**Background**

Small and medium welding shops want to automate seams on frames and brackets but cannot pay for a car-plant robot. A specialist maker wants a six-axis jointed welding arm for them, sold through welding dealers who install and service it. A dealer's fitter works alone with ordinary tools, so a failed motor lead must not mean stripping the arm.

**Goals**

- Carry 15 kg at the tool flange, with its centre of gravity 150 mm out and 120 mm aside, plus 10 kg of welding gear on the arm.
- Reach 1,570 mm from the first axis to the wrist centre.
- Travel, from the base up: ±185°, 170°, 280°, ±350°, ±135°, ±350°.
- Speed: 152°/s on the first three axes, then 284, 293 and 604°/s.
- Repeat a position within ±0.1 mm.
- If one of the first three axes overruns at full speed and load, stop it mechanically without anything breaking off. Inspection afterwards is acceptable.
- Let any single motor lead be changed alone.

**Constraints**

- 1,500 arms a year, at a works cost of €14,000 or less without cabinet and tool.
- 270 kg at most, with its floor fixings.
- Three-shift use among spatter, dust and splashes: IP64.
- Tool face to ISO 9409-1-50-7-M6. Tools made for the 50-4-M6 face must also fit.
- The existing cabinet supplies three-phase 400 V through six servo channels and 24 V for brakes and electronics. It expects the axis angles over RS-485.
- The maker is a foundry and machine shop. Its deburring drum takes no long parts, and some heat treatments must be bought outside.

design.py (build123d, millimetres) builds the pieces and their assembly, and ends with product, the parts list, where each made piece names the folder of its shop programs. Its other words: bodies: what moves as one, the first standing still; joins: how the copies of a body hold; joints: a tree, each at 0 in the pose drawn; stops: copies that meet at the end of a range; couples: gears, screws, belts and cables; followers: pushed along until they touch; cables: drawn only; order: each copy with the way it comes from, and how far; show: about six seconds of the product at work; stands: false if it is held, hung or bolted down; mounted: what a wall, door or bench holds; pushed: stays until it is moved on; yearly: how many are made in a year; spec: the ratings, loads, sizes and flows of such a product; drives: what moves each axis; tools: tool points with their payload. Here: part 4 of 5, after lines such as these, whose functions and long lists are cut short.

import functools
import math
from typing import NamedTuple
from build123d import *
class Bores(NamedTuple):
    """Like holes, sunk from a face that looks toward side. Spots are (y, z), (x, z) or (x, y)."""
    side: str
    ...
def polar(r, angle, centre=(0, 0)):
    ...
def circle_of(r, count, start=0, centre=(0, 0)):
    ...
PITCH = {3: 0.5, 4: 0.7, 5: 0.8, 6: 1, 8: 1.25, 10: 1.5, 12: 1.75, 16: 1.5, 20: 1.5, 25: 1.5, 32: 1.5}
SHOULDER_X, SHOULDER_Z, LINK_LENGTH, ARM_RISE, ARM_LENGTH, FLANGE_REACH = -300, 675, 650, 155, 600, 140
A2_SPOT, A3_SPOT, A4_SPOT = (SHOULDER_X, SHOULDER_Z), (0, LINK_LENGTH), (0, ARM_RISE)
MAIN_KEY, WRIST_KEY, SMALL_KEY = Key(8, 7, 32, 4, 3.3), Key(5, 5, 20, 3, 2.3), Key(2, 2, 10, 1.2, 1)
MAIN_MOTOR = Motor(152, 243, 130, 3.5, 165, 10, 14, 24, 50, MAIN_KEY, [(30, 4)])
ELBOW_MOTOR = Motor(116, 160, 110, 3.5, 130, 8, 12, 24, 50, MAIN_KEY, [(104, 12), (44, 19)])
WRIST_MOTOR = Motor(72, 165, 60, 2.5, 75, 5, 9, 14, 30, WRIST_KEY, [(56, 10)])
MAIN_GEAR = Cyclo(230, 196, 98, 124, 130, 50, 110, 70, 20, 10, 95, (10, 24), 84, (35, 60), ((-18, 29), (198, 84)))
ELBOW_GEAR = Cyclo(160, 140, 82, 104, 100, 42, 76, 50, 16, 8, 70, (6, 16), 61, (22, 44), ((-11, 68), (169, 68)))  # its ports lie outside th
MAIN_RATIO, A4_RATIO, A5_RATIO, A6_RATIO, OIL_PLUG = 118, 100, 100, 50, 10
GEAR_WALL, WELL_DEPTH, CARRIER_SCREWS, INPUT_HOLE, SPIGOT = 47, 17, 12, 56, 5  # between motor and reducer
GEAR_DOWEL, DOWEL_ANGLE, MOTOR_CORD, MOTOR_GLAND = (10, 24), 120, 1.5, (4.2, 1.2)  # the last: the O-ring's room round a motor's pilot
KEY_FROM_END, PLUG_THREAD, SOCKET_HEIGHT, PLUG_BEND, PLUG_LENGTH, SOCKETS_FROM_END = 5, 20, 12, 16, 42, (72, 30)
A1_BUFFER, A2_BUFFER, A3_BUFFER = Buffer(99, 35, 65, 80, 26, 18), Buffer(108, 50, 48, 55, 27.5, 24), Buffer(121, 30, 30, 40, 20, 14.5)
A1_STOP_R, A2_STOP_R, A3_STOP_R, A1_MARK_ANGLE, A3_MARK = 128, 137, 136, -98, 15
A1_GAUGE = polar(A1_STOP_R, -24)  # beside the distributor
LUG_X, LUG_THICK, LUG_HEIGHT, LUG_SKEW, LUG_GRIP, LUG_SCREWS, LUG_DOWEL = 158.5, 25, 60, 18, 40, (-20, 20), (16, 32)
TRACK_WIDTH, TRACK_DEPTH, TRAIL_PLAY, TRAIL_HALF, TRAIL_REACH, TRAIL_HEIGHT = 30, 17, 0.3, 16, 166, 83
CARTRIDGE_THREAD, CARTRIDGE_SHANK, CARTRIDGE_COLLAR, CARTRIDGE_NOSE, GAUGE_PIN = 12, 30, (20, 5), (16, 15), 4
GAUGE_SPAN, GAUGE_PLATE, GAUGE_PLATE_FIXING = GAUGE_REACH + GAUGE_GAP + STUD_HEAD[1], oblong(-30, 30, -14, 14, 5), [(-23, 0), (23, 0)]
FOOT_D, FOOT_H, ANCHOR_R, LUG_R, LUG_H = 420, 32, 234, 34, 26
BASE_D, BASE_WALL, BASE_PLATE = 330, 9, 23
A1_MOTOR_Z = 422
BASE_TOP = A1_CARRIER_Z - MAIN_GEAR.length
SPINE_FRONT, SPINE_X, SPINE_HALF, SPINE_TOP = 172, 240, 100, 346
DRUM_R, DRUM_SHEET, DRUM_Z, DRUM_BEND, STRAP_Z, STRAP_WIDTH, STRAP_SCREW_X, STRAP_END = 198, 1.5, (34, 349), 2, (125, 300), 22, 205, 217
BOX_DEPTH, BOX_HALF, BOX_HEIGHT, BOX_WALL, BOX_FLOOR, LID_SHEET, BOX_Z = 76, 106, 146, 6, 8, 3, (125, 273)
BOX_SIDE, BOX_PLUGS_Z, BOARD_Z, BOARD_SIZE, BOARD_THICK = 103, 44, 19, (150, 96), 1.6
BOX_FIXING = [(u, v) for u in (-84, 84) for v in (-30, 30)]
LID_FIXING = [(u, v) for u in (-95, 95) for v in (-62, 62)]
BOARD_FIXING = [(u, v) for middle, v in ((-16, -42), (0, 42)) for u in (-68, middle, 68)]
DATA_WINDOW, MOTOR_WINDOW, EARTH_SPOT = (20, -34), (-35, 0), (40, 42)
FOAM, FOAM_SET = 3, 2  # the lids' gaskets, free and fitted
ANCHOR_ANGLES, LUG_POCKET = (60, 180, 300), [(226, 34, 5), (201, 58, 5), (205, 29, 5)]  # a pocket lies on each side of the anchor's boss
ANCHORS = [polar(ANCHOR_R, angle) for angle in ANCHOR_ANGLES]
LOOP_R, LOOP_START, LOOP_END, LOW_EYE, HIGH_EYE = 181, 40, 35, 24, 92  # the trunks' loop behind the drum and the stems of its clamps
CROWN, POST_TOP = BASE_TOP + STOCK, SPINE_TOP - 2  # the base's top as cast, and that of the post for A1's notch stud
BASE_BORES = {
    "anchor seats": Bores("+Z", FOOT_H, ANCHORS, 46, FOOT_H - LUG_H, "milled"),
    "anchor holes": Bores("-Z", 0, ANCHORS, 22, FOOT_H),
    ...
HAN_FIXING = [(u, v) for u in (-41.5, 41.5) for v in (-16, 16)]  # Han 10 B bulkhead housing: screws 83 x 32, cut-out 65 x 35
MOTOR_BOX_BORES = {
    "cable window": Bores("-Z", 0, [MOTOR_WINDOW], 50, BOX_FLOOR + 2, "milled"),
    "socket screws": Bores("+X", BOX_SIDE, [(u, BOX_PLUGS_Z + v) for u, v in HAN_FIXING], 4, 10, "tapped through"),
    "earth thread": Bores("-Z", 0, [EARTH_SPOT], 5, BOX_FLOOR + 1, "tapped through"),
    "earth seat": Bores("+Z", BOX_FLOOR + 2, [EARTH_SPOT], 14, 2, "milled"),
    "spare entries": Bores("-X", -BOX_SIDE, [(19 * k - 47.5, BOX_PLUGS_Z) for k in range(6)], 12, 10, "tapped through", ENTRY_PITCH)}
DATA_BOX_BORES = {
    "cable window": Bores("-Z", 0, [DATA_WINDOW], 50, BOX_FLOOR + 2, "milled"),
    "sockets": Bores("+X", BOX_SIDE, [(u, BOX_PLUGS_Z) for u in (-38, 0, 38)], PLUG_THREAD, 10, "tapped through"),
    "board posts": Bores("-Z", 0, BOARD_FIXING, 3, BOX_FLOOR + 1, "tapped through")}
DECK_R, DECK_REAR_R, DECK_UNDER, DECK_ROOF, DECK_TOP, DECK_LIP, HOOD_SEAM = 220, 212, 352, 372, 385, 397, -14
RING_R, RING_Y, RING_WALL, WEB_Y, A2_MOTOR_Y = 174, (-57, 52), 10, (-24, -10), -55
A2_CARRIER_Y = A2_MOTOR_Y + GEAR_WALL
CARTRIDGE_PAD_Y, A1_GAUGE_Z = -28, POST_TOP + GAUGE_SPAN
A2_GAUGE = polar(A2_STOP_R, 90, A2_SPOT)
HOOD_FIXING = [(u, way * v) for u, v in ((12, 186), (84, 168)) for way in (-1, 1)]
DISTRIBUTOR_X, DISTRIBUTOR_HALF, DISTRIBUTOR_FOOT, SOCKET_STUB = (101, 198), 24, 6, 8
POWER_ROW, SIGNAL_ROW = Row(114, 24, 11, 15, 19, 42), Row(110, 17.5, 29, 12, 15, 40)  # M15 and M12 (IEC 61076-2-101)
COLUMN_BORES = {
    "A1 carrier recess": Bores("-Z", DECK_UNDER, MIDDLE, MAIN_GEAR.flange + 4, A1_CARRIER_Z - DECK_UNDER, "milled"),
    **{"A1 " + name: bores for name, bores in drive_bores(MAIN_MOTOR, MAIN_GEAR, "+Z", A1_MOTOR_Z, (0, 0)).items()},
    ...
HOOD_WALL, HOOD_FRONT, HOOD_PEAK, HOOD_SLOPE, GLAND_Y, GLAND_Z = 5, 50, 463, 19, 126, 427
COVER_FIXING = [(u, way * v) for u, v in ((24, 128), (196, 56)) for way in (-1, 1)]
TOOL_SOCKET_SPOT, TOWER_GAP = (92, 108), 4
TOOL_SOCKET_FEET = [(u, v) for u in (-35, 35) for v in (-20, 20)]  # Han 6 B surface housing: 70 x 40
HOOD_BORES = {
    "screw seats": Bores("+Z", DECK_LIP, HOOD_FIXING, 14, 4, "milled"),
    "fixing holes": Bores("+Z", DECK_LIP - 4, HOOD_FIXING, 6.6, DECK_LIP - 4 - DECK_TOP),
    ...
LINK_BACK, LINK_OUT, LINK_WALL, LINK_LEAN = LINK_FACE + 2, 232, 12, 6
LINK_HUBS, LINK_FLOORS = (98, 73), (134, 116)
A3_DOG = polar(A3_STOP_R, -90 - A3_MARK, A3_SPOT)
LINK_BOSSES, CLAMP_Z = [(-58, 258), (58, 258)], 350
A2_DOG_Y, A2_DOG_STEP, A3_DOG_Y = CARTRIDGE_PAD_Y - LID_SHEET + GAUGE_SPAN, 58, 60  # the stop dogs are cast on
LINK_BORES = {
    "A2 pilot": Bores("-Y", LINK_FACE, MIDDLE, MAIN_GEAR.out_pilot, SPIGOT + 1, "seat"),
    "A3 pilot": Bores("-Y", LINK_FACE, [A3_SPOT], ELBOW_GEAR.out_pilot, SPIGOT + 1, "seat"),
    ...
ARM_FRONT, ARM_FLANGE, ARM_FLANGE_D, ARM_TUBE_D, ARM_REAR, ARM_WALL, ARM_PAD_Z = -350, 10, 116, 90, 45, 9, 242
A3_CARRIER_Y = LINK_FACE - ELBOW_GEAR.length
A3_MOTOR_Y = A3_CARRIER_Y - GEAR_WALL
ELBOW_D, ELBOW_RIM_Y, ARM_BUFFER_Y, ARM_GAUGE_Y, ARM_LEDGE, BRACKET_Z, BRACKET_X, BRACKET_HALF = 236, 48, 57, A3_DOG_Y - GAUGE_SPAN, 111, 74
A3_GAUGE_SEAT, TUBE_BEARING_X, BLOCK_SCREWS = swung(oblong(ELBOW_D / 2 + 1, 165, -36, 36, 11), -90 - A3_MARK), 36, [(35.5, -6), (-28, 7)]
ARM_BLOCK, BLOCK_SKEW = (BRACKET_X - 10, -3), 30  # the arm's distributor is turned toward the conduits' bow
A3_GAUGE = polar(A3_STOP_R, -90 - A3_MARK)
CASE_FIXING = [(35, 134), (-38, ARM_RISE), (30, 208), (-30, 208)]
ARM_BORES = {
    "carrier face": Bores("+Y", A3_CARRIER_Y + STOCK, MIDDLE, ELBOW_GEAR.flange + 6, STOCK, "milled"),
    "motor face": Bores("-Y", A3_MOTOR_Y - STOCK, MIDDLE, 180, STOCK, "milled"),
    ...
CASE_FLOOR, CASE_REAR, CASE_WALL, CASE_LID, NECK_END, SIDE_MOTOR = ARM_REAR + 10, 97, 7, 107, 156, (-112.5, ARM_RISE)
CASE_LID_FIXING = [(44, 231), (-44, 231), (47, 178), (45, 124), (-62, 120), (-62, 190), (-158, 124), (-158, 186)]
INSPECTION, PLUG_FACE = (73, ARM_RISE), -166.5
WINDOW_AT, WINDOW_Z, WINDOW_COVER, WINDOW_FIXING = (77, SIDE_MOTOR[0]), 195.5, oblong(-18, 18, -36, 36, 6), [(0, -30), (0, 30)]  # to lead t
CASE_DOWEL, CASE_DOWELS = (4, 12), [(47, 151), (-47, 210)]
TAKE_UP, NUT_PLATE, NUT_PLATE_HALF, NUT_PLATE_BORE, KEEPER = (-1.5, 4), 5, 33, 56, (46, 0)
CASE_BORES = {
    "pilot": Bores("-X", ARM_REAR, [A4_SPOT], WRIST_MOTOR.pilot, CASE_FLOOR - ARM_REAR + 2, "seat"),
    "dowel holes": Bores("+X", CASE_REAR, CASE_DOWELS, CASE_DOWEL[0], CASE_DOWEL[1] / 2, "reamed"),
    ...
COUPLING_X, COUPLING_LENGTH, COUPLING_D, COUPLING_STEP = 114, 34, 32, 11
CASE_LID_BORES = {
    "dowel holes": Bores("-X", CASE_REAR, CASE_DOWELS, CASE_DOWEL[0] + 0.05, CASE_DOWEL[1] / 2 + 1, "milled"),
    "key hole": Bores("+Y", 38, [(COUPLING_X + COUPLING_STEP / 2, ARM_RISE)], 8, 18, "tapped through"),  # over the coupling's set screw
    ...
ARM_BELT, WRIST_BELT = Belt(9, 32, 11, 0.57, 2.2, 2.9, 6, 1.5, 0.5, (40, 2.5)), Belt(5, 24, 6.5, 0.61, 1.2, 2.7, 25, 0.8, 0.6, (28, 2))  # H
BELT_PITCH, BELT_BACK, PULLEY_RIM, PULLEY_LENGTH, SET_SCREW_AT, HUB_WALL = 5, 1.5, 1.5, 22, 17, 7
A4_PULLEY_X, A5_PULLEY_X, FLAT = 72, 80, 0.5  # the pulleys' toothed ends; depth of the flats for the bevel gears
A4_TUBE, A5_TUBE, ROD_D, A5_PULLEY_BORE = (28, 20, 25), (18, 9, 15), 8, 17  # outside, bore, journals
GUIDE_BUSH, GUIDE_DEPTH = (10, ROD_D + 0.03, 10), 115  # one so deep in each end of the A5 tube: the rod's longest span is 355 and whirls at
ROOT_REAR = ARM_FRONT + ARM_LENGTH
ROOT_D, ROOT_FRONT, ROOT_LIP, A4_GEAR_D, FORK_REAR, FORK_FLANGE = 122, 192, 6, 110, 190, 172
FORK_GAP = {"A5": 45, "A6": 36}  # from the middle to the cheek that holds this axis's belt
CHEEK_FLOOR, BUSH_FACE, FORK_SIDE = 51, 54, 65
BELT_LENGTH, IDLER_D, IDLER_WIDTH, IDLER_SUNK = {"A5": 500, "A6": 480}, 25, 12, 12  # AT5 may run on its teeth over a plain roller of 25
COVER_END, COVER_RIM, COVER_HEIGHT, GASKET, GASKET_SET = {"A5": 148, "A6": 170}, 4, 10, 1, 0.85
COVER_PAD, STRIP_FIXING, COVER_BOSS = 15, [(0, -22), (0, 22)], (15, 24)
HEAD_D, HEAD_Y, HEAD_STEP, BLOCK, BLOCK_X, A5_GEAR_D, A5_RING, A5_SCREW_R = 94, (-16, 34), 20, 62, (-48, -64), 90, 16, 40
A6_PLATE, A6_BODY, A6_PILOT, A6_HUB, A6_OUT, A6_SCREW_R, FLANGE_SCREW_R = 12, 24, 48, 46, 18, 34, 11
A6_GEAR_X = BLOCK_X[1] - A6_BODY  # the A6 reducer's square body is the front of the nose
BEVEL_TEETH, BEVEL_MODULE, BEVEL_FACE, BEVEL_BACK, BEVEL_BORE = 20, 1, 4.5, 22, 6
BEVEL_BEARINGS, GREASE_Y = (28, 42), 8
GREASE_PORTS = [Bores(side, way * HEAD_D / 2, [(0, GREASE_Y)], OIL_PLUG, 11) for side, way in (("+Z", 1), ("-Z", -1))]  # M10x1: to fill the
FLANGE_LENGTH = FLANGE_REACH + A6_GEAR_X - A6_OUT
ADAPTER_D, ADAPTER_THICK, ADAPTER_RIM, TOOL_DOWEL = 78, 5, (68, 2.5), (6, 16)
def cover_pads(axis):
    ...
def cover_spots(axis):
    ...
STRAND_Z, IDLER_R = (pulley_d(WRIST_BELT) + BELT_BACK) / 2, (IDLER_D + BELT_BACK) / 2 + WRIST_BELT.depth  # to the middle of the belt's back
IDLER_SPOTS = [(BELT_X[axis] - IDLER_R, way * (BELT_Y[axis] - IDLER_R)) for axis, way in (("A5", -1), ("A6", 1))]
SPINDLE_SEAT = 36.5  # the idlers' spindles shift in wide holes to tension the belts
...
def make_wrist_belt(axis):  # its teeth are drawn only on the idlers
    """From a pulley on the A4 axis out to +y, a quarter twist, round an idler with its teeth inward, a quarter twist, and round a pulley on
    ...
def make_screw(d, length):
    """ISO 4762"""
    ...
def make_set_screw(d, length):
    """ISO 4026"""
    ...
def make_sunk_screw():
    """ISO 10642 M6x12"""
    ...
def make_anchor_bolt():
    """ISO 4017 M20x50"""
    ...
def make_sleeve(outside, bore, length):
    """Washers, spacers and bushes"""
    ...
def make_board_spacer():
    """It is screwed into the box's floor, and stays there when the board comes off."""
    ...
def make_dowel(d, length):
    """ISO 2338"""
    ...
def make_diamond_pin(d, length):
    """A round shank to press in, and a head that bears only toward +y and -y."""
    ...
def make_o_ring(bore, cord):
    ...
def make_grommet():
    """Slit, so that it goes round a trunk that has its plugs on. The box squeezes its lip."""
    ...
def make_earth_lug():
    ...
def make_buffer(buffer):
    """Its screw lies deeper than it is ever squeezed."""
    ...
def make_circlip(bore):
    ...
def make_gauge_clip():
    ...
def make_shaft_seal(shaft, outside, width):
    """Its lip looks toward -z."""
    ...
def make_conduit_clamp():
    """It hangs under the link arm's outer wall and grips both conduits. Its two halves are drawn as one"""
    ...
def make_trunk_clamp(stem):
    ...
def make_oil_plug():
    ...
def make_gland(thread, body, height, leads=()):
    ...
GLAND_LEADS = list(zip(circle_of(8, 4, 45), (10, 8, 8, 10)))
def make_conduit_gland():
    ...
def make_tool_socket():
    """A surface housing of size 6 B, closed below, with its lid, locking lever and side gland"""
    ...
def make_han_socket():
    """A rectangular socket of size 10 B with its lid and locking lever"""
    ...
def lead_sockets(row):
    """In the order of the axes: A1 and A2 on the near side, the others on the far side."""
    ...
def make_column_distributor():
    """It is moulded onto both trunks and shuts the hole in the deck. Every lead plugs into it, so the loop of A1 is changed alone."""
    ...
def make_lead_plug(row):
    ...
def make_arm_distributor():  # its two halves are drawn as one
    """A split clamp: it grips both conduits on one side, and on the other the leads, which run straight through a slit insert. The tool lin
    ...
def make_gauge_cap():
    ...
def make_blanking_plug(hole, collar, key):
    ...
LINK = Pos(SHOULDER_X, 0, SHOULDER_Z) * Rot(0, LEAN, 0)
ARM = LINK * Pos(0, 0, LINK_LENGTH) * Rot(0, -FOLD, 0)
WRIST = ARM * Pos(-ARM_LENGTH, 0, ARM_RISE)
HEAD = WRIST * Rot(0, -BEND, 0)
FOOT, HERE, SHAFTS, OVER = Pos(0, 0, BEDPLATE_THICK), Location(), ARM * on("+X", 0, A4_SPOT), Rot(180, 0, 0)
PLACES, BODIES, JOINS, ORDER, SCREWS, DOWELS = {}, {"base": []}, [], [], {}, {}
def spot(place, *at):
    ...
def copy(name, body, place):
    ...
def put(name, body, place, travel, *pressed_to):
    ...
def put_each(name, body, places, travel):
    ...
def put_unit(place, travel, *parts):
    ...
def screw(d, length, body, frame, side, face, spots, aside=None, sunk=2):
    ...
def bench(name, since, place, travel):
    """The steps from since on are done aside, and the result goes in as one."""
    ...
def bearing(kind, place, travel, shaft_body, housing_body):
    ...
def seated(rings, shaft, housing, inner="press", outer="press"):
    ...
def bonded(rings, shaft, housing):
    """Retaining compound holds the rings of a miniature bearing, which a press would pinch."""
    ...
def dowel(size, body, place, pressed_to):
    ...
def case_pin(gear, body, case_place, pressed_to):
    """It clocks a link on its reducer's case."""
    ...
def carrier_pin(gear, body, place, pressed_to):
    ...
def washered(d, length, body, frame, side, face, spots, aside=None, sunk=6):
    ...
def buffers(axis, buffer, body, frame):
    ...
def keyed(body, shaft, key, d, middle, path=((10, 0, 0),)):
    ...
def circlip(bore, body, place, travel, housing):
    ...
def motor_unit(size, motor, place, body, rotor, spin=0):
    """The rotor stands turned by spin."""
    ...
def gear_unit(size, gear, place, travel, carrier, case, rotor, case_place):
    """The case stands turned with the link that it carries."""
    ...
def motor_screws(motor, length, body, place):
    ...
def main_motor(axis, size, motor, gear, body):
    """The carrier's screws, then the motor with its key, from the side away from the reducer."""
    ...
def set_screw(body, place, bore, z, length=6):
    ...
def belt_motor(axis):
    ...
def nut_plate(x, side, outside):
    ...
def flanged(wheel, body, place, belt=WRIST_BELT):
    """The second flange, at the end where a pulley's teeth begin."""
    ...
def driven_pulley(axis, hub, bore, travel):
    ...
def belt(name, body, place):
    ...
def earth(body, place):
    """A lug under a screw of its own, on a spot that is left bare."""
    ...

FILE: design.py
def gauge(axis, body, place):
    since = len(ORDER)
    put("Gauge cartridge", body, place, 40)
    put("Gauge spring", body, place * Pos(0, 0, SPRING_SEAT), 35)
    pin = put("Gauge pin", body, place, 60)
    JOINS.append([put("Gauge clip", body, place * Pos(0, 0, -CARTRIDGE_SHANK - GAUGE_CLIP[2]), [(-10, 0, 0)]), pin, "snap"])
    bench(axis + " gauge", since, place, 40)
    put("Gauge cap", body, place * Pos(0, 0, CARTRIDGE_COLLAR[1]), 20)


MOTOR_AT = {"A1": on("-Z", A1_MOTOR_Z, spin=90), "A2": on("+Y", A2_MOTOR_Y, A2_SPOT, 90), "A3": ARM * on("+Y", A3_MOTOR_Y, spin=180),
            "A4": ARM * on("+X", ARM_REAR, SIDE_MOTOR, 180), "A5": ARM * on("-X", CASE_LID, SIDE_MOTOR, 90), "A6": ARM * on("-X", NECK_END, A4_SPOT, 90)}
GEAR_AT = {axis: MOTOR_AT[axis] * Pos(0, 0, GEAR_WALL) for axis in ("A1", "A2", "A3")}
A2_CASE, A3_CASE = LINK * on("+Y", A2_CARRIER_Y), LINK * on("+Y", A3_CARRIER_Y, A3_SPOT)
MOTORS, GEARS, EARTH = {}, {}, []

# Base
ORDER.append({"put": (BEDPLATES := [copy("Bedplate", "base", on("+Z", 0, at, angle)) for at, angle in zip(ANCHORS, ANCHOR_ANGLES)])})
since = len(ORDER)
put("Base frame", "base", HERE, 50)
put("Notch stud", "base", on("+Z", POST_TOP, A1_GAUGE), 15, "Base frame-1")
buffers("A1", A1_BUFFER, "base", HERE)
put("Trailing stop", "trailing stop", TRAIL := on("+Z", CROWN - TRACK_DEPTH + 0.05, spin=180), 20)
case_pin(MAIN_GEAR, "base", GEAR_AT["A1"], "Base frame-1")
GEARS["A1"] = gear_unit("Main", MAIN_GEAR, GEAR_AT["A1"], -100, "column", "base", "A1 rotor", GEAR_AT["A1"])
screw(10, 40, "base", HERE, "-Z", BASE_TOP - BASE_PLATE, BASE_BORES["reducer screws"].spots)
bench("base", since, HERE, 50)
put_each("Washer M20", "base", [on("+Z", LUG_H, at) for at in ANCHORS], 20)
put_each("Anchor bolt", "base", [on("+Z", LUG_H + WASHERS[20][2], at) for at in ANCHORS], 60)
washered(8, 16, "base", HERE, *BASE_BORES["earth thread"][:3])  # takes the earth strap from the cabinet
put_each("Low trunk clamp", "base", [on("+Z", FOOT_H, polar(LOOP_R, a), a) for a in (-LOOP_START, LOOP_START)], 15)
put("Drum", "base", HERE, 360)
for side in ("-Y", "+Y"):
    screw(6, 10, "base", HERE, side, sign(side) * (SPINE_HALF + DRUM_SHEET), BASE_BORES["far strap screws"].spots)
DATA_BOX, MOTOR_BOX = (on("+X", SPINE_X, (0, z)) for z in BOX_Z)
for name, box, at in (("Data box", DATA_BOX, DATA_WINDOW), ("Motor box", MOTOR_BOX, MOTOR_WINDOW)):
    put("Grommet", "base", box * Pos(*at, -BASE_BORES["grommet seats"].depth), 15)
    put(name, "base", box, 30)
    screw(6, 20, "base", box, "+Z", BOX_FLOOR, BOX_FIXING)
put_each("Board spacer", "base", [DATA_BOX * on("+Z", BOX_FLOOR + 1, at) for at in BOARD_FIXING], 80)
put("Resolver board", "base", DATA_BOX * Pos(0, 0, BOARD_Z), 70)
screw(3, 6, "base", DATA_BOX, "+Z", BOARD_Z + BOARD_THICK, BOARD_FIXING)
for name, at in zip(("Probe socket", "Data socket", "Probe socket"), DATA_BOX_BORES["sockets"].spots):
    put(name, "base", DATA_BOX * on("+X", BOX_SIDE, at), 15)
put("Entry plate", "base", MOTOR_BOX * on("-X", -BOX_SIDE, (0, BOX_PLUGS_Z)), 15)
put_each("Spare entry", "base", [MOTOR_BOX * on("-X", -BOX_SIDE - LID_SHEET, at, 30) for at in MOTOR_BOX_BORES["spare entries"].spots], 15)
put("Motor socket", "base", MOTOR_SOCKET := MOTOR_BOX * on("+X", BOX_SIDE, (0, BOX_PLUGS_Z)), 15)
screw(4, 12, "base", MOTOR_SOCKET, "+Z", 4, HAN_FIXING)
earth("base", MOTOR_BOX * on("+Z", BOX_FLOOR, EARTH_SPOT))
for box in (DATA_BOX, MOTOR_BOX):
    put("Box gasket", "base", box * Pos(0, 0, BOX_DEPTH), 20)
    put_each("Gasket sleeve", "base", [box * on("+Z", BOX_DEPTH, at) for at in LID_FIXING], 10)
    put("Box lid", "base", box * Pos(0, 0, BOX_DEPTH + FOAM_SET), 20)
    screw(4, 12, "base", box, "+Z", BOX_DEPTH + FOAM_SET + LID_SHEET, LID_FIXING)

# Column
since = len(ORDER)
put("Column", "column", HERE, 50)
for axis in ("A1", "A2"):
    carrier_pin(MAIN_GEAR, "column", GEAR_AT[axis], "Column-1")
LUG = on("-Z", DECK_UNDER, (LUG_X, 0))
dowel(LUG_DOWEL, "column", LUG * Pos(0, 0, -LUG_DOWEL[1] / 2), "Column-1")
put("Stop lug", "column", LUG, 30)
screw(10, 60, "column", LUG, "+Z", LUG_GRIP, LUG_BORES["screw holes"].spots)
put_each("High trunk clamp", "column", [on("-Z", DECK_ROOF, polar(LOOP_R, a), -a) for a in (-LOOP_END, LOOP_END)], 40)
put_each("Deck plug", "column", [on("+Z", DECK_TOP, at) for at in COLUMN_BORES["deck plugs"].spots], 12)
bench("column", since, HERE, 120)
main_motor("A1", "Main", MAIN_MOTOR, MAIN_GEAR, "column")
put("Column distributor", "column", DISTRIBUTOR := on("+Z", DECK_TOP), 30)  # the trunks' free ends go down through the deck, and in at the boxes' windows
screw(6, 16, "column", DISTRIBUTOR, "+Z", DISTRIBUTOR_FOOT, COLUMN_BORES["distributor screws"].spots)
for at, spin in zip(COLUMN_BORES["earth thread"].spots, (90, 170)):
    earth("column", on("+Z", DECK_TOP, at, spin))
gauge("A1", "column", on("+Z", A1_GAUGE_Z, A1_GAUGE))
put("Hood", "column", HERE, [(0, 0, 35), (300, 0, 0)])
screw(6, 20, "column", HERE, "+Z", DECK_LIP - 4, HOOD_FIXING)
put("Lead gland", "column", on("-X", HOOD_FRONT + 3, (-GLAND_Y, GLAND_Z)), 12)
put("Conduit gland", "column", on("-X", HOOD_FRONT + 3, (GLAND_Y, GLAND_Z)), 12)
screw(4, 12, "column", HERE, "-X", HOOD_FRONT - 1, HOOD_BORES["conduit screws"].spots)
for name, row in (("Lead power plug", POWER_ROW), ("Lead signal plug", SIGNAL_ROW)):
    for place in lead_sockets(row):
        put(name, "column", DISTRIBUTOR * place, SOCKET_STUB + 1)
put("Deck cover", "column", HOOD_TOP, [(0, 0, 10), (200, 0, 0)])
screw(5, 10, "column", HOOD_TOP, "+Z", LID_SHEET, COVER_FIXING)
put("Tool socket", "column", TOOL_SOCKET := HOOD_TOP * on("+Z", LID_SHEET, TOOL_SOCKET_SPOT), 15)
screw(4, 16, "column", TOOL_SOCKET, "+Z", 4, TOOL_SOCKET_FEET, sunk=56)
put("Gauge plate", "column", plate := on("-Y", CARTRIDGE_PAD_Y, A2_GAUGE), 35)
screw(5, 10, "column", plate, "+Z", LID_SHEET, GAUGE_PLATE_FIXING)
gauge("A2", "column", plate * Pos(0, 0, LID_SHEET))
since = len(ORDER)
GEARS["A2"] = gear_unit("Main", MAIN_GEAR, GEAR_AT["A2"], 120, "column", "link arm", "A2 rotor", A2_CASE)
bench("A2 reducer", since, GEAR_AT["A2"], 120)  # grease keeps the O-ring in the carrier's groove on the way in, here and on A3
main_motor("A2", "Main", MAIN_MOTOR, MAIN_GEAR, "column")

# Link arm
since = len(ORDER)
put("Link arm", "link arm", LINK, 50)
for y, at in ((A2_DOG_Y, (0, A2_STOP_R)), (A3_DOG_Y, A3_DOG)):
    put("Notch stud", "link arm", LINK * on("-Y", y, at), 15, "Link arm-1")
case_pin(MAIN_GEAR, "link arm", A2_CASE, "Link arm-1")
case_pin(ELBOW_GEAR, "link arm", A3_CASE, "Link arm-1")
buffers("A2", A2_BUFFER, "link arm", LINK)
put("Conduit clamp", "link arm", LINK * on("-Y", LINK_OUT - LINK_WALL, (0, CLAMP_Z)), [(0, 0, 2), (0, -330, 0), (0, 0, -100)])
screw(6, 20, "link arm", LINK, "+Y", LINK_OUT - 5, LINK_BORES["clamp screws"].spots)
bench("link arm", since, on("+Y", 0), 120)
washered(10, 60, "link arm", LINK, "+Y", LINK_FLOORS[0], LINK_BORES["A2 screws"].spots)

# Arm
arm_since = len(ORDER)
put("Arm", "arm", ARM, 50)
buffers("A3", A3_BUFFER, "arm", ARM)
carrier_pin(ELBOW_GEAR, "arm", GEAR_AT["A3"], "Arm-1")
since = len(ORDER)
GEARS["A3"] = gear_unit("Elbow", ELBOW_GEAR, GEAR_AT["A3"], 100, "arm", "link arm", "A3 rotor", A3_CASE)
bench("A3 reducer", since, GEAR_AT["A3"], 100)
gauge("A3", "arm", ARM * on("-Y", ARM_GAUGE_Y, A3_GAUGE))
put("Arm distributor", "arm", BREAKOUT := ARM * on("-Z", BRACKET_Z, ARM_BLOCK, BLOCK_SKEW), 20)
screw(6, 16, "arm", ARM, "-Z", BRACKET_Z - DISTRIBUTOR_FOOT, ARM_BORES["distributor screws"].spots)
earth("arm", ARM * on("-Z", BRACKET_Z, *ARM_BORES["earth thread"].spots, 90 + BLOCK_SKEW))
bench("arm", arm_since, on("-Y", 0), 60)
washered(8, 40, "link arm", LINK, "+Y", LINK_FLOORS[1], LINK_BORES["A3 screws"].spots)
main_motor("A3", "Elbow", ELBOW_MOTOR, ELBOW_GEAR, "arm")

# A4 and the shafts
put("Root ring", "arm", WRIST * on("-X", ROOT_REAR), 20)
GEARS["A4"] = put_unit(WRIST * on("-X", ROOT_REAR - ROOT_LIP), 80, ("A4 wave generator", "A4 shaft"), ("A4 flexspline", "fork"), ("A4 circular spline", "arm"))[:2]
for u, v in ARM_BORES["wrist screws"].spots:
    screw(5, 25, "arm", ARM, "+X", ARM_FRONT + ARM_FLANGE, [(u, v)], (3 * u, 3 * (v - ARM_RISE), 2))
since = len(ORDER)
put("A4 tube", "A4 shaft", SHAFTS, 50)
seated(bearing("6805", SHAFTS * Pos(0, 0, TUBE_BEARING_X), 40, "A4 shaft", "arm"), "A4 tube-1", "Arm-1")
keyed("A4 shaft", SHAFTS, SMALL_KEY, *A4_KEYS[0])
bench("A4 tube", since, SHAFTS, 440)  # a sleeve presses on the outer ring
circlip(37, "arm", SHAFTS * Pos(0, 0, TUBE_BEARING_X + 7), 35, "Arm-1")
driven_pulley("A4", SHAFTS * on("-Z", A4_PULLEY_X), A4_TUBE[2], -30)

# Swivel head, built aside
since, NOSE = len(ORDER), HEAD * on("-X", 0)
put("Head", "head", HEAD, 50)
inner = len(ORDER)
put("Bevel shaft", "A6 input", NOSE, 50)
for z in (BEVEL_BEARINGS[1] - 7, BEVEL_BEARINGS[0]):
    seated(bearing("608", NOSE * Pos(0, 0, z), -40, "A6 input", "head"), "Bevel shaft-1", "Head-1", inner="glue")
put("Gear spacer", "A6 input", NOSE * Pos(0, 0, BEVEL_BACK), -25)
keyed("A6 input", NOSE, SMALL_KEY, *A6_INPUT_KEY)
bench("bevel shaft", inner, NOSE, 85)
circlip(22, "head", NOSE * Pos(0, 0, BEVEL_BEARINGS[1]), 50, "Head-1")
put("Bevel gear", "A6 input", NOSE, [(0, 0, -14.5), (-40, 0, 0)])
HEAD_RINGS = bearing("6805", WRIST * on("+Y", BEVEL_BACK), 20, "fork", "head")
put("Head seal", "head", WRIST * on("+Y", HEAD_Y[1] - HEAD_SEAL[2]), 10, "Head-1")
for port in GREASE_PORTS:
    put("Oil plug", "head", HEAD * on(port.side, port.face - sign(port.side), *port.spots), 12)
A6_GEAR = HEAD * on("-X", A6_GEAR_X)
GEARS["A6"] = put_unit(A6_GEAR, 40, ("A6 wave generator", "A6 input"), ("A6 flexspline", "flange"), ("A6 circular spline", "head"), ("A6 output bearing", "head"))[:2]
screw(5, 45, "head", A6_GEAR, "+Z", A6_PLATE, HEAD_BORES["A6 screws"].spots)
inner, A5_GEAR = len(ORDER), WRIST * on("+Y", -FORK_GAP["A5"])
GEARS["A5"] = put_unit(A5_GEAR, -20, ("A5 wave generator", "A5 input"), ("A5 flexspline", "head"), ("A5 circular spline", "fork"))[:2]

bonded(bearing("688", A5_GEAR * Pos(0, 0, A5_LENGTH - 5), 10, "A5 input", "head"), "A5 pulley shaft-1", "A5 flexspline-1")
bench("A5 reducer", inner, A5_GEAR, -20)
screw(4, 25, "head", HEAD, "-Y", HEAD_Y[0] - A5_RING, HEAD_BORES["A5 screws"].spots)
HEAD_STEPS, ORDER[since:] = ORDER[since:], []

# Fork
since = len(ORDER)
put("Fork", "fork", WRIST, 50)
JOINS.append([put("Wrist buffer", "fork", WRIST, [(-140, 0, 0)]), "Fork-1", "glue"])
inner = len(ORDER)
put("A5 tube", "A5 shaft", SHAFTS, 50)
for x, way in zip(GUIDES_X, (-1, 1)):
    put("Guide bush", "A5 shaft", SHAFTS * Pos(0, 0, x), way * (GUIDE_DEPTH + 5), "A5 tube-1")
seated(bearing("6802", SHAFTS * Pos(0, 0, FORK_BEARING_X), -60, "A5 shaft", "fork"), "A5 tube-1", "Fork-1")
keyed("A5 shaft", SHAFTS, SMALL_KEY, *A5_KEYS[0])
bench("A5 tube", inner, SHAFTS, 70)  # a sleeve presses on the outer ring
inner, hub = len(ORDER), SHAFTS * Pos(0, 0, A5_HUB_X)
flanged(put("A5 wrist pulley", "A5 shaft", hub, 20), "A5 shaft", hub)
ROD_RINGS = bearing("688", hub, -15, "A6 shaft", "A5 shaft")
bench("A5 wrist pulley", inner, hub, [(0, 0, -18), (90, 0, 0)])
set_screw("A5 shaft", hub, A5_TUBE[2], SET_SCREW_AT)
bench("fork", since, SHAFTS, -530)
screw(5, 30, "fork", WRIST, "-X", FORK_FLANGE, FORK_FIXING)

# Belt case and wrist motors
driven_pulley("A5", SHAFTS * Pos(0, 0, A5_PULLEY_X), A5_PULLEY_BORE, 40)
since = len(ORDER)
put("Belt case", "arm", ARM, 50)
nut_plate(CASE_FLOOR, "-X", ARM_REAR)
for at in CASE_DOWELS:
    dowel(CASE_DOWEL, "arm", ARM * on("+X", CASE_REAR - CASE_DOWEL[1] / 2, at), "Belt case-1")
bench("belt case", since, SHAFTS, 80)
screw(8, 25, "arm", ARM, "+X", CASE_FLOOR, CASE_FIXING)
A4_DRIVER = belt_motor("A4")  # its two screws next to the arm take a long bit in a ratchet
ARM_BELTS = [belt("Arm belt", "arm", SHAFTS * Pos(0, 0, x)) for x in (A4_PULLEY_X - ARM_BELT.face / 2, A5_PULLEY_X + ARM_BELT.face / 2)]
JOINS.append([bearing("6802", SHAFTS * Pos(0, 0, LID_BEARING_X), 15, "A5 shaft", "arm")[0], "A5 tube-1", "press"])  # drawn on by a tie rod through the tube
since = len(ORDER)
put("Case lid", "arm", ARM, 50)
nut_plate(CASE_REAR - NUT_PLATE, "+X", CASE_LID)
bench("case lid", since, SHAFTS, 30)
screw(5, 20, "arm", ARM, "+X", CASE_LID, CASE_LID_FIXING)
A5_DRIVER = belt_motor("A5")  # a hook through the window leads the belt over its pulley
put("Window cover", "arm", window := ARM * on("+Z", WINDOW_Z, WINDOW_AT), 10)
screw(4, 10, "arm", window, "+Z", LID_SHEET, WINDOW_FIXING)
put("Blanking plug", "arm", ARM * on("-Y", PLUG_FACE, INSPECTION), 15)
since, ROD_HUB = len(ORDER), SHAFTS * on("-Z", A6_HUB_X)
flanged(put("A6 wrist pulley", "A6 shaft", ROD_HUB, 20), "A6 shaft", ROD_HUB)
bench("A6 wrist pulley", since, ROD_HUB, [(90, 0, 0)])  # it is held by its hub through the open cheek until the rod's cone has picked it up
since, hub = len(ORDER), SHAFTS * Pos(0, 0, COUPLING_X)
MOTORS["A6"] = motor_unit("Wrist", WRIST_MOTOR, MOTOR_AT["A6"], "arm", "A6 shaft", -90)
put("Coupling", "A6 shaft", hub, -35)
inner = len(ORDER)
seated(ROD_RINGS, put("A6 rod", "A6 shaft", SHAFTS, -20), "A5 wrist pulley-1", outer="glue")  # the ground rod is only a push fit, so that it can be drawn
keyed("A6 shaft", SHAFTS, SMALL_KEY, *ROD_KEYS[1][:2])
bench("A6 rod", inner, SHAFTS, -20)
for bore, z in COUPLING_SCREWS:
    set_screw("A6 shaft", hub, bore, z, 8)
bench("A6 motor", since, SHAFTS, 680)
motor_screws(WRIST_MOTOR, 20, "arm", MOTOR_AT["A6"])
put("Set screw M8x8", "arm", ARM * on("+Y", CASE_LID_BORES["key hole"].face - 1, *CASE_LID_BORES["key hole"].spots), 12)
keyed("A6 shaft", ROD_HUB, SMALL_KEY, ROD_D, SET_SCREW_AT, [(0, 0, SMALL_KEY.length + 0.4), (80, 0, 0)])
set_screw("A6 shaft", ROD_HUB, ROD_D, SET_SCREW_AT)

# The head goes between the cheeks, and the pulley shafts go in from both sides
since = len(ORDER)
ORDER.extend(HEAD_STEPS)
bench("head", since, NOSE, 120)
A5_SIDE, A6_SIDE = WRIST * on("-Y", 0), WRIST * on("+Y", 0)
since = len(ORDER)
put("Pilot bush", "fork", A5_SIDE, 30)
bonded(bearing("698", A5_SIDE * Pos(0, 0, BELT_BEARING_Y), 20, "A5 input", "fork"), put("A5 pulley shaft", "A5 input", A5_SIDE, 50), "Pilot bush-1")
flanged("A5 pulley shaft-1", "A5 input", A5_SIDE * on("-Z", TEETH_FROM["A5"] + WRIST_BELT.face))
keyed("A5 input", A5_SIDE, SMALL_KEY, *A5_INPUT_KEY)
bench("pilot bush", since, A5_SIDE, 55)
screw(4, 16, "fork", WRIST, "-Y", -BUSH_FACE, FORK_BORES["A5 reducer screws"].spots)
since, MESHED = len(ORDER), A6_SIDE * Rot(0, 0, 180 / BEVEL_TEETH)
seated(HEAD_RINGS, put("Trunnion", "fork", A6_SIDE, 20), "Head-1", inner="glue")
put("Shaft seal", "fork", A6_SIDE * Pos(0, 0, SHAFT_SEAL_Y), 15, "Trunnion-1")
for kind, y, travel in (("688", BEVEL_BACK, -15), ("698", BELT_BEARING_Y, 15)):
    bonded(bearing(kind, A6_SIDE * Pos(0, 0, y), travel, "A6 cross shaft", "fork"), "A6 pulley shaft-1", "Trunnion-1")
flanged(put("A6 pulley shaft", "A6 cross shaft", MESHED, 50), "A6 cross shaft", MESHED * on("-Z", TEETH_FROM["A6"] + WRIST_BELT.face))
put("Bevel gear", "A6 cross shaft", MESHED, -25)
JOINS += [[*pair, "glue"] for pair in (("Bevel shaft-1", "Bevel gear-1"), ("A6 pulley shaft-1", "Bevel gear-2"))]  # flats drive; retaining compound takes up the play
bench("trunnion", since, A6_SIDE, 60)
screw(4, 10, "fork", WRIST, "+Y", BUSH_FACE, FORK_BORES["trunnion screws"].spots)
IDLERS = []
for axis, side, at in zip(("A5", "A6"), ("-Y", "+Y"), IDLER_SPOTS):
    since, middle = len(ORDER), WRIST * on("+Z", 0, at)
    put("Idler spindle", "fork", middle, 20)
    for end, word in (("+Z", "upper"), ("-Z", "lower")):
        _, roller = put_unit(middle * on(end, sign(end) * IDLER_Z), 25, ("Idler hub", "fork"), ("Idler roller", f"{axis} {word} idler"))
        put("Idler spacer", "fork", middle * on(end, sign(end) * (IDLER_Z + IDLER_WIDTH)), 10)
        IDLERS.append((f"{axis} {word} idler", axis, roller, middle * on(end, sign(end) * STRAND_Z)))
    bench(axis + " idlers", since, WRIST * on(side, 0), 40)
    for end in ("+Z", "-Z"):
        washered(4, 12, "fork", WRIST, end, sign(end) * SPINDLE_SEAT, [at], (0, 250 * sign(side) * sign(end), 8))
    belt(axis + " belt", "fork", WRIST * OVER if side == "-Y" else WRIST)
    put(axis + " gasket", "fork", WRIST * on(side, sign(side) * FORK_SIDE), 15)
    put(axis + " cover", "fork", lid := WRIST * on(side, sign(side) * (FORK_SIDE + GASKET_SET)), 15)
    screw(4, 12, "fork", lid, "+Z", COVER_RIM, cover_spots(axis))
put("Cover strip", "fork", strip := PLACES["A5 cover"][0] * Pos(cover_pads("A5")[1], 0, COVER_PAD), 10)
screw(4, 8, "fork", strip, "+Z", LID_SHEET, STRIP_FIXING)

# Tool flange and adapter
FLANGE = A6_GEAR * Pos(0, 0, A6_OUT)
TOOL = FLANGE * Pos(0, 0, FLANGE_LENGTH)
put("Tool flange", "flange", FLANGE, 20)
screw(5, 30, "flange", FLANGE, "+Z", FLANGE_SEAT, FLANGE_BORES["fixing holes"].spots, (250, 0, 15))
dowel(TOOL_DOWEL, "flange", TOOL * on("+Z", -FLANGE_BORES["pin hole"].depth, *ADAPTER_PIN.spots), "Tool flange-1")
put("Tool adapter", "flange", TOOL, 15)
put_each("Adapter screw", "flange", [TOOL * on("+Z", ADAPTER_THICK, at) for at in ADAPTER_SCREWS.spots], 15)

# A power plug and a resolver plug on each motor, turned toward their leads
PLUG_SPIN = {"A1": (20, 20), "A2": (135, 135), "A3": (45, 45), "A4": (45, 45), "A5": (120, 50), "A6": (50, 45)}
PLUGS = {}
for axis, motor in zip(MOTOR_AT, (MAIN_MOTOR, MAIN_MOTOR, ELBOW_MOTOR, WRIST_MOTOR, WRIST_MOTOR, WRIST_MOTOR)):
    PLUGS[axis] = [MOTOR_AT[axis] * place * Rot(0, 0, spin) for place, spin in zip(sockets(motor), PLUG_SPIN[axis])]
    for name, place in zip(("Motor plug", "Resolver plug"), PLUGS[axis]):
        put(name, "column" if motor is MAIN_MOTOR else "arm", place, SOCKET_HEIGHT)


def placed(name, piece):
    return [FOOT * place * piece for place in PLACES[name]]


if __name__ == "__main__":
    assembly = Compound(children=[
        *placed("Bedplate", make_bedplate()),  # Bedplate
        *placed("Base frame", make_base_frame()),  # Base frame
        *placed("Notch stud", make_notch_stud()),  # Notch stud
        *placed("A1 buffer", make_buffer(A1_BUFFER)),  # A1 buffer
        *placed("Trailing stop", make_trailing_stop()),  # Trailing stop
        *placed("Screw M6x16", make_screw(6, 16)),  # Screw M6x16
        *placed("Main reducer input", make_gear_input(MAIN_GEAR)),  # Main reducer input
        *placed("Main reducer case", make_gear_case(MAIN_GEAR)),  # Main reducer case
        *placed("Main reducer carrier", make_gear_carrier(MAIN_GEAR)),  # Main reducer carrier
        *placed("Main reducer seal", make_gear_seal(MAIN_GEAR)),  # Main reducer seal
        *placed("Main reducer bearing", make_gear_bearing(MAIN_GEAR)),  # Main reducer bearing
        *placed("Oil plug", make_oil_plug()),  # Oil plug
        *placed("Main O ring", make_o_ring(o_ring_bore(MAIN_GEAR), 3)),  # Main O ring
        *placed("Screw M10x40", make_screw(10, 40)),  # Screw M10x40
        *placed("Washer M20", make_sleeve(*WASHERS[20])),  # Washer M20
        *placed("Anchor bolt", make_anchor_bolt()),  # Anchor bolt
        *placed("Washer M8", make_sleeve(*WASHERS[8])),  # Washer M8
        *placed("Screw M8x16", make_screw(8, 16)),  # Screw M8x16
        *placed("Low trunk clamp", make_trunk_clamp(LOW_EYE)),  # Low trunk clamp
        *placed("Drum", make_drum()),  # Drum
        *placed("Screw M6x10", make_screw(6, 10)),  # Screw M6x10
        *placed("Grommet", make_grommet()),  # Grommet
        *placed("Data box", make_data_box()),  # Data box
        *placed("Screw M6x20", make_screw(6, 20)),  # Screw M6x20
        *placed("Motor box", make_motor_box()),  # Motor box
        *placed("Board spacer", make_board_spacer()),  # Board spacer
        *placed("Resolver board", make_resolver_board()),  # Resolver board
        *placed("Screw M3x6", make_screw(3, 6)),  # Screw M3x6
        *placed("Probe socket", make_gland(PLUG_THREAD, 26, 26)),  # Probe socket
        *placed("Data socket", make_gland(PLUG_THREAD, 26, 26)),  # Data socket
        *placed("Entry plate", make_entry_plate()),  # Entry plate
        *placed("Spare entry", make_gland(12, 15, 13)),  # Spare entry
        *placed("Motor socket", make_han_socket()),  # Motor socket
        *placed("Screw M4x12", make_screw(4, 12)),  # Screw M4x12
        *placed("Earth lug", make_earth_lug()),  # Earth lug
        *placed("Screw M5x8", make_screw(5, 8)),  # Screw M5x8
        *placed("Box gasket", make_box_gasket()),  # Box gasket
        *placed("Gasket sleeve", make_sleeve(LIMITER_D, 4.3, FOAM_SET)),  # Gasket sleeve
        *placed("Box lid", make_box_lid()),  # Box lid
        *placed("Column", make_column()),  # Column
        *placed("Diamond pin 10x24", make_diamond_pin(*GEAR_DOWEL)),  # Diamond pin 10x24
        *placed("Diamond pin 6x16", make_diamond_pin(*ELBOW_GEAR.out_dowel)),  # Diamond pin 6x16
        *placed("Dowel 16x32", make_dowel(16, 32)),  # Dowel 16x32
        *placed("Stop lug", make_stop_lug()),  # Stop lug
        *placed("High trunk clamp", make_trunk_clamp(HIGH_EYE)),  # High trunk clamp
        *placed("Washer M10", make_sleeve(*WASHERS[10])),  # Washer M10
        *placed("Screw M10x45", make_screw(10, 45)),  # Screw M10x45
        *placed("Main motor O ring", make_o_ring(MAIN_MOTOR.pilot, MOTOR_CORD)),  # Main motor O ring
        *placed("Main motor case", make_motor_case(MAIN_MOTOR)),  # Main motor case
        *placed("Main motor stator", make_motor_stator(MAIN_MOTOR)),  # Main motor stator
        *placed("Main motor brake", make_motor_brake(MAIN_MOTOR)),  # Main motor brake
        *placed("Main motor resolver", make_motor_resolver(MAIN_MOTOR)),  # Main motor resolver
        *placed("Main motor bearing", make_motor_bearing(MAIN_MOTOR)),  # Main motor bearing
        *placed("Main motor rotor", make_motor_rotor(MAIN_MOTOR)),  # Main motor rotor
        *placed("Key 8x7x32", make_key(MAIN_KEY)),  # Key 8x7x32
        *placed("Screw M10x30", make_screw(10, 30)),  # Screw M10x30
        *placed("Column distributor", make_column_distributor()),  # Column distributor
        *placed("Hood", make_hood()),  # Hood
        *placed("Lead gland", make_gland(32, 42, 24, GLAND_LEADS)),  # Lead gland
        *placed("Conduit gland", make_conduit_gland()),  # Conduit gland
        *placed("Lead power plug", make_lead_plug(POWER_ROW)),  # Lead power plug
        *placed("Lead signal plug", make_lead_plug(SIGNAL_ROW)),  # Lead signal plug
        *placed("Deck cover", make_deck_cover()),  # Deck cover
        *placed("Screw M5x10", make_screw(5, 10)),  # Screw M5x10
        *placed("Tool socket", make_tool_socket()),  # Tool socket
        *placed("Screw M4x16", make_screw(4, 16)),  # Screw M4x16
        *placed("Gauge plate", make_gauge_plate()),  # Gauge plate
        *placed("Gauge cartridge", make_gauge_cartridge()),  # Gauge cartridge
        *placed("Gauge spring", make_sleeve(7, 6, GAUGE_SPRING)),  # Gauge spring
        *placed("Gauge pin", make_gauge_pin()),  # Gauge pin
        *placed("Gauge clip", make_gauge_clip()),  # Gauge clip
        *placed("Gauge cap", make_gauge_cap()),  # Gauge cap
        *placed("Link arm", make_link_arm()),  # Link arm
        *placed("A2 buffer", make_buffer(A2_BUFFER)),  # A2 buffer
        *placed("Conduit clamp", make_conduit_clamp()),  # Conduit clamp
        *placed("Screw M10x60", make_screw(10, 60)),  # Screw M10x60
        *placed("Arm", make_arm()),  # Arm
        *placed("A3 buffer", make_buffer(A3_BUFFER)),  # A3 buffer
        *placed("Elbow reducer input", make_gear_input(ELBOW_GEAR)),  # Elbow reducer input
        *placed("Elbow reducer case", make_gear_case(ELBOW_GEAR)),  # Elbow reducer case
        *placed("Elbow reducer carrier", make_gear_carrier(ELBOW_GEAR)),  # Elbow reducer carrier
        *placed("Elbow reducer seal", make_gear_seal(ELBOW_GEAR)),  # Elbow reducer seal
        *placed("Elbow reducer bearing", make_gear_bearing(ELBOW_GEAR)),  # Elbow reducer bearing
        *placed("Elbow O ring", make_o_ring(o_ring_bore(ELBOW_GEAR), 3)),  # Elbow O ring
        *placed("Arm distributor", make_arm_distributor()),  # Arm distributor
        *placed("Screw M8x40", make_screw(8, 40)),  # Screw M8x40
        *placed("Screw M8x45", make_screw(8, 45)),  # Screw M8x45
        *placed("Elbow motor O ring", make_o_ring(ELBOW_MOTOR.pilot, MOTOR_CORD)),  # Elbow motor O ring
        *placed("Elbow motor case", make_motor_case(ELBOW_MOTOR)),  # Elbow motor case
        *placed("Elbow motor stator", make_motor_stator(ELBOW_MOTOR)),  # Elbow motor stator
        *placed("Elbow motor brake", make_motor_brake(ELBOW_MOTOR)),  # Elbow motor brake
        *placed("Elbow motor resolver", make_motor_resolver(ELBOW_MOTOR)),  # Elbow motor resolver
        *placed("Elbow motor bearing", make_motor_bearing(ELBOW_MOTOR)),  # Elbow motor bearing
        *placed("Elbow motor rotor", make_motor_rotor(ELBOW_MOTOR)),  # Elbow motor rotor
        *placed("Screw M8x25", make_screw(8, 25)),  # Screw M8x25
        *placed("Root ring", make_root_ring()),  # Root ring
        *placed("A4 wave generator", make_a4_generator()),  # A4 wave generator

        *placed("A4 flexspline", make_a4_flexspline()),  # A4 flexspline
        *placed("A4 circular spline", make_a4_spline()),  # A4 circular spline
        *placed("Screw M5x25", make_screw(5, 25)),  # Screw M5x25
        *placed("A4 tube", make_a4_tube()),  # A4 tube
        *placed("Bearing 6805 inner", make_inner_ring(BEARINGS["6805"])),  # Bearing 6805 inner
        *placed("Bearing 6805 outer", make_outer_ring(BEARINGS["6805"])),  # Bearing 6805 outer
        *placed("Key 2x2x10", make_key(SMALL_KEY)),  # Key 2x2x10
        *placed("Circlip 37", make_circlip(37)),  # Circlip 37
        *placed("A4 pulley", make_a4_pulley()),  # A4 pulley
        *placed("Pulley flange", make_pulley_flange(ARM_BELT)),  # Pulley flange
        *placed("Wrist pulley flange", make_pulley_flange(WRIST_BELT)),  # Wrist pulley flange
        *placed("Set screw M4x6", make_set_screw(4, 6)),  # Set screw M4x6
        *placed("Head", make_head()),  # Head
        *placed("Bearing 608 inner", make_inner_ring(BEARINGS["608"])),  # Bearing 608 inner
        *placed("Bearing 608 outer", make_outer_ring(BEARINGS["608"])),  # Bearing 608 outer
        *placed("Bevel gear", make_bevel_gear()),  # Bevel gear
        *placed("Bevel shaft", make_bevel_shaft()),  # Bevel shaft
        *placed("Gear spacer", make_sleeve(11, 8.2, BEVEL_BEARINGS[0] - BEVEL_BACK)),  # Gear spacer
        *placed("Circlip 22", make_circlip(22)),  # Circlip 22
        *placed("Head seal", make_shaft_seal(*HEAD_SEAL)),  # Head seal
        *placed("A6 wave generator", make_a6_generator()),  # A6 wave generator
        *placed("A6 flexspline", make_a6_flexspline()),  # A6 flexspline
        *placed("A6 circular spline", make_a6_spline()),  # A6 circular spline
        *placed("A6 output bearing", make_a6_bearing()),  # A6 output bearing
        *placed("Screw M5x45", make_screw(5, 45)),  # Screw M5x45
        *placed("Screw M5x20", make_screw(5, 20)),  # Screw M5x20
        *placed("A5 wave generator", make_a5_generator()),  # A5 wave generator
        *placed("A5 flexspline", make_a5_flexspline()),  # A5 flexspline
        *placed("A5 circular spline", make_a5_spline()),  # A5 circular spline
        *placed("Screw M4x25", make_screw(4, 25)),  # Screw M4x25
        *placed("Fork", make_fork()),  # Fork
        *placed("Wrist buffer", make_wrist_buffer()),  # Wrist buffer
        *placed("Bearing 6802 inner", make_inner_ring(BEARINGS["6802"])),  # Bearing 6802 inner
        *placed("Bearing 6802 outer", make_outer_ring(BEARINGS["6802"])),  # Bearing 6802 outer
        *placed("Screw M5x30", make_screw(5, 30)),  # Screw M5x30
        *placed("A5 tube", make_a5_tube()),  # A5 tube
        *placed("Guide bush", make_guide_bush()),  # Guide bush
        *placed("A5 wrist pulley", make_a5_wrist_pulley()),  # A5 wrist pulley
        *placed("Bearing 688 inner", make_inner_ring(BEARINGS["688"])),  # Bearing 688 inner
        *placed("Bearing 688 outer", make_outer_ring(BEARINGS["688"])),  # Bearing 688 outer
        *placed("A5 pulley", make_a5_pulley()),  # A5 pulley
        *placed("Belt case", make_belt_case()),  # Belt case
        *placed("Nut plate", make_nut_plate()),  # Nut plate
        *placed("Washer M5", make_sleeve(*WASHERS[5])),  # Washer M5
        *placed("Screw M5x16", make_screw(5, 16)),  # Screw M5x16
        *placed("Dowel 4x12", make_dowel(4, 12)),  # Dowel 4x12
        *placed("Wrist motor case", make_motor_case(WRIST_MOTOR)),  # Wrist motor case
        *placed("Wrist motor stator", make_motor_stator(WRIST_MOTOR)),  # Wrist motor stator
        *placed("Wrist motor brake", make_motor_brake(WRIST_MOTOR)),  # Wrist motor brake
        *placed("Wrist motor resolver", make_motor_resolver(WRIST_MOTOR)),  # Wrist motor resolver
        *placed("Wrist motor bearing", make_motor_bearing(WRIST_MOTOR)),  # Wrist motor bearing
        *placed("Wrist motor rotor", make_motor_rotor(WRIST_MOTOR)),  # Wrist motor rotor
        *placed("Key 5x5x20", make_key(WRIST_KEY)),  # Key 5x5x20
        *placed("Motor pulley", make_motor_pulley()),  # Motor pulley
        *placed("Arm belt", make_arm_belt()),  # Arm belt
        *placed("Case lid", make_case_lid()),  # Case lid
        *placed("Window cover", make_window_cover()),  # Window cover
        *placed("Blanking plug", make_blanking_plug(CASE_BORES["inspection hole"], 32, 8)),  # Blanking plug
        *placed("Deck plug", make_blanking_plug(COLUMN_BORES["deck plugs"], 19, 6)),  # Deck plug
        *placed("A6 wrist pulley", make_a6_wrist_pulley()),  # A6 wrist pulley
        *placed("Coupling", make_coupling()),  # Coupling
        *placed("A6 rod", make_a6_rod()),  # A6 rod
        *placed("Set screw M4x8", make_set_screw(4, 8)),  # Set screw M4x8
        *placed("Set screw M8x8", make_set_screw(8, 8)),  # Set screw M8x8
        *placed("Pilot bush", make_pilot_bush()),  # Pilot bush
        *placed("Bearing 698 inner", make_inner_ring(BEARINGS["698"])),  # Bearing 698 inner
        *placed("Bearing 698 outer", make_outer_ring(BEARINGS["698"])),  # Bearing 698 outer
        *placed("A5 pulley shaft", make_a5_pulley_shaft()),  # A5 pulley shaft
        *placed("Trunnion", make_trunnion()),  # Trunnion
        *placed("Shaft seal", make_shaft_seal(*SHAFT_SEAL)),  # Shaft seal
        *placed("A6 pulley shaft", make_a6_pulley_shaft()),  # A6 pulley shaft
        *placed("Screw M4x10", make_screw(4, 10)),  # Screw M4x10
        *placed("Idler spindle", make_idler_spindle()),  # Idler spindle
        *placed("Idler hub", make_inner_ring((ROD_D, IDLER_D, IDLER_WIDTH))),  # Idler hub
        *placed("Idler roller", make_outer_ring((ROD_D, IDLER_D, IDLER_WIDTH), 1.5)),  # Idler roller
        *placed("Idler spacer", make_sleeve(11, 8.2, 6.5)),  # Idler spacer
        *placed("Washer M4", make_sleeve(*WASHERS[4])),  # Washer M4
        *placed("A5 belt", make_wrist_belt("A5")),  # A5 belt
        *placed("A5 gasket", make_a5_gasket()),  # A5 gasket
        *placed("A5 cover", make_a5_cover()),  # A5 cover
        *placed("A6 belt", make_wrist_belt("A6")),  # A6 belt
        *placed("A6 gasket", make_a6_gasket()),  # A6 gasket
        *placed("A6 cover", make_a6_cover()),  # A6 cover
        *placed("Cover strip", make_cover_strip()),  # Cover strip
        *placed("Screw M4x8", make_screw(4, 8)),  # Screw M4x8
        *placed("Tool flange", make_tool_flange()),  # Tool flange
        *placed("Dowel 6x16", make_dowel(6, 16)),  # Dowel 6x16
        *placed("Tool adapter", make_tool_adapter()),  # Tool adapter
        *placed("Adapter screw", make_sunk_screw()),  # Adapter screw
        *placed("Motor plug", make_motor_plug()),  # Motor plug
        *placed("Resolver plug", make_motor_plug()),  # Resolver plug
    ])


def made(name, material, finish):
    return {name: {"folder": name.lower().replace(" ", "_"), "material": material, "finish": finish}}


def bought(name, what, finish, material, grams, *threads):
    return {name: {"bought": what, "finish": finish, "material": material, "grams": grams, **({"threads": [t for some in threads for t in some]} if threads else {})}}


def thread(male, d, length, place=HERE, pitch=None):
    return [{"male": male, "d": d, "pitch": pitch or PITCH[d], "from": spot(place), "to": spot(place, 0, 0, length)}]


def taps(b):
    return [t for at in b.spots for t in thread(False, b.d, -b.depth, on(b.side, b.face, at))]


def servo(size, motor, what, grams):
    """The mass of the catalogue's motor, shared among its parts."""
    return {**bought(f"{size} motor case", what, MOTOR_BLACK, "aluminium", round(0.33 * grams), *[thread(True, PLUG_THREAD, SOCKET_HEIGHT - 2, place) for place in sockets(motor)]),
            **bought(f"{size} motor stator", what, "copper", "steel", round(0.32 * grams)), **bought(f"{size} motor rotor", what, "steel", "steel", round(0.22 * grams)),
            **bought(f"{size} motor bearing", what, "steel", "steel", round(0.01 * grams)),
            **bought(f"{size} motor brake", what, "blackened steel", "steel", round(0.11 * grams) - 100), **bought(f"{size} motor resolver", what, "steel", "steel", 100),
            **({f"{size} motor O ring": {"bought": f"ORING {motor.pilot}x{MOTOR_CORD}"}} if motor is not WRIST_MOTOR else {})}


def cycloidal(size, gear, what, grams):
    return {**bought(f"{size} reducer carrier", what, "steel", "steel", round(0.5 * grams), taps(Bores("-Z", -SPIGOT, circle_of(gear.carrier_r, CARRIER_SCREWS), gear.screw, 24))),
            **bought(f"{size} reducer case", what, "#6b5a50 paint", "steel", round(0.36 * grams), taps(Bores("+Z", gear.length, circle_of(gear.out_r, gear.out_count), gear.screw, 19)),
                     *[thread(False, OIL_PLUG, -8.5, port, 1) for port in oil_ports(gear)]),
            **bought(f"{size} reducer bearing", what, "steel", "steel", round(0.045 * grams)), **bought(f"{size} reducer input", what, "steel", "steel", round(0.05 * grams) - 40),
            **bought(f"{size} reducer seal", what, "black rubber", "rubber NBR", 40), f"{size} O ring": {"bought": f"ORING {o_ring_bore(gear)}x3"}}


ORANGE, BLACK, MOTOR_BLACK, A356, C45 = "#ee7014 paint", "#22262c paint", "#33363b paint", "aluminium A356", "steel C45"
A4_UNIT = "strain wave reducer size 25, 100:1, 87 Nm, hollow, sealed, with crossed-roller bearing"
A5_UNIT = "strain wave reducer size 20, 100:1, 52 Nm, full-length high-torque type, sealed, with crossed-roller bearing"  # 15 kg, 150 out from the flange and 120 aside, weigh on it with 46 Nm
A6_UNIT = "strain wave reducer built to order: size 17 gearing, 50:1, 21 Nm, its circular spline cut in a 62 square body, sealed, with crossed-roller bearing"  # the catalogue's housed unit, 79 across, is wider than the nose
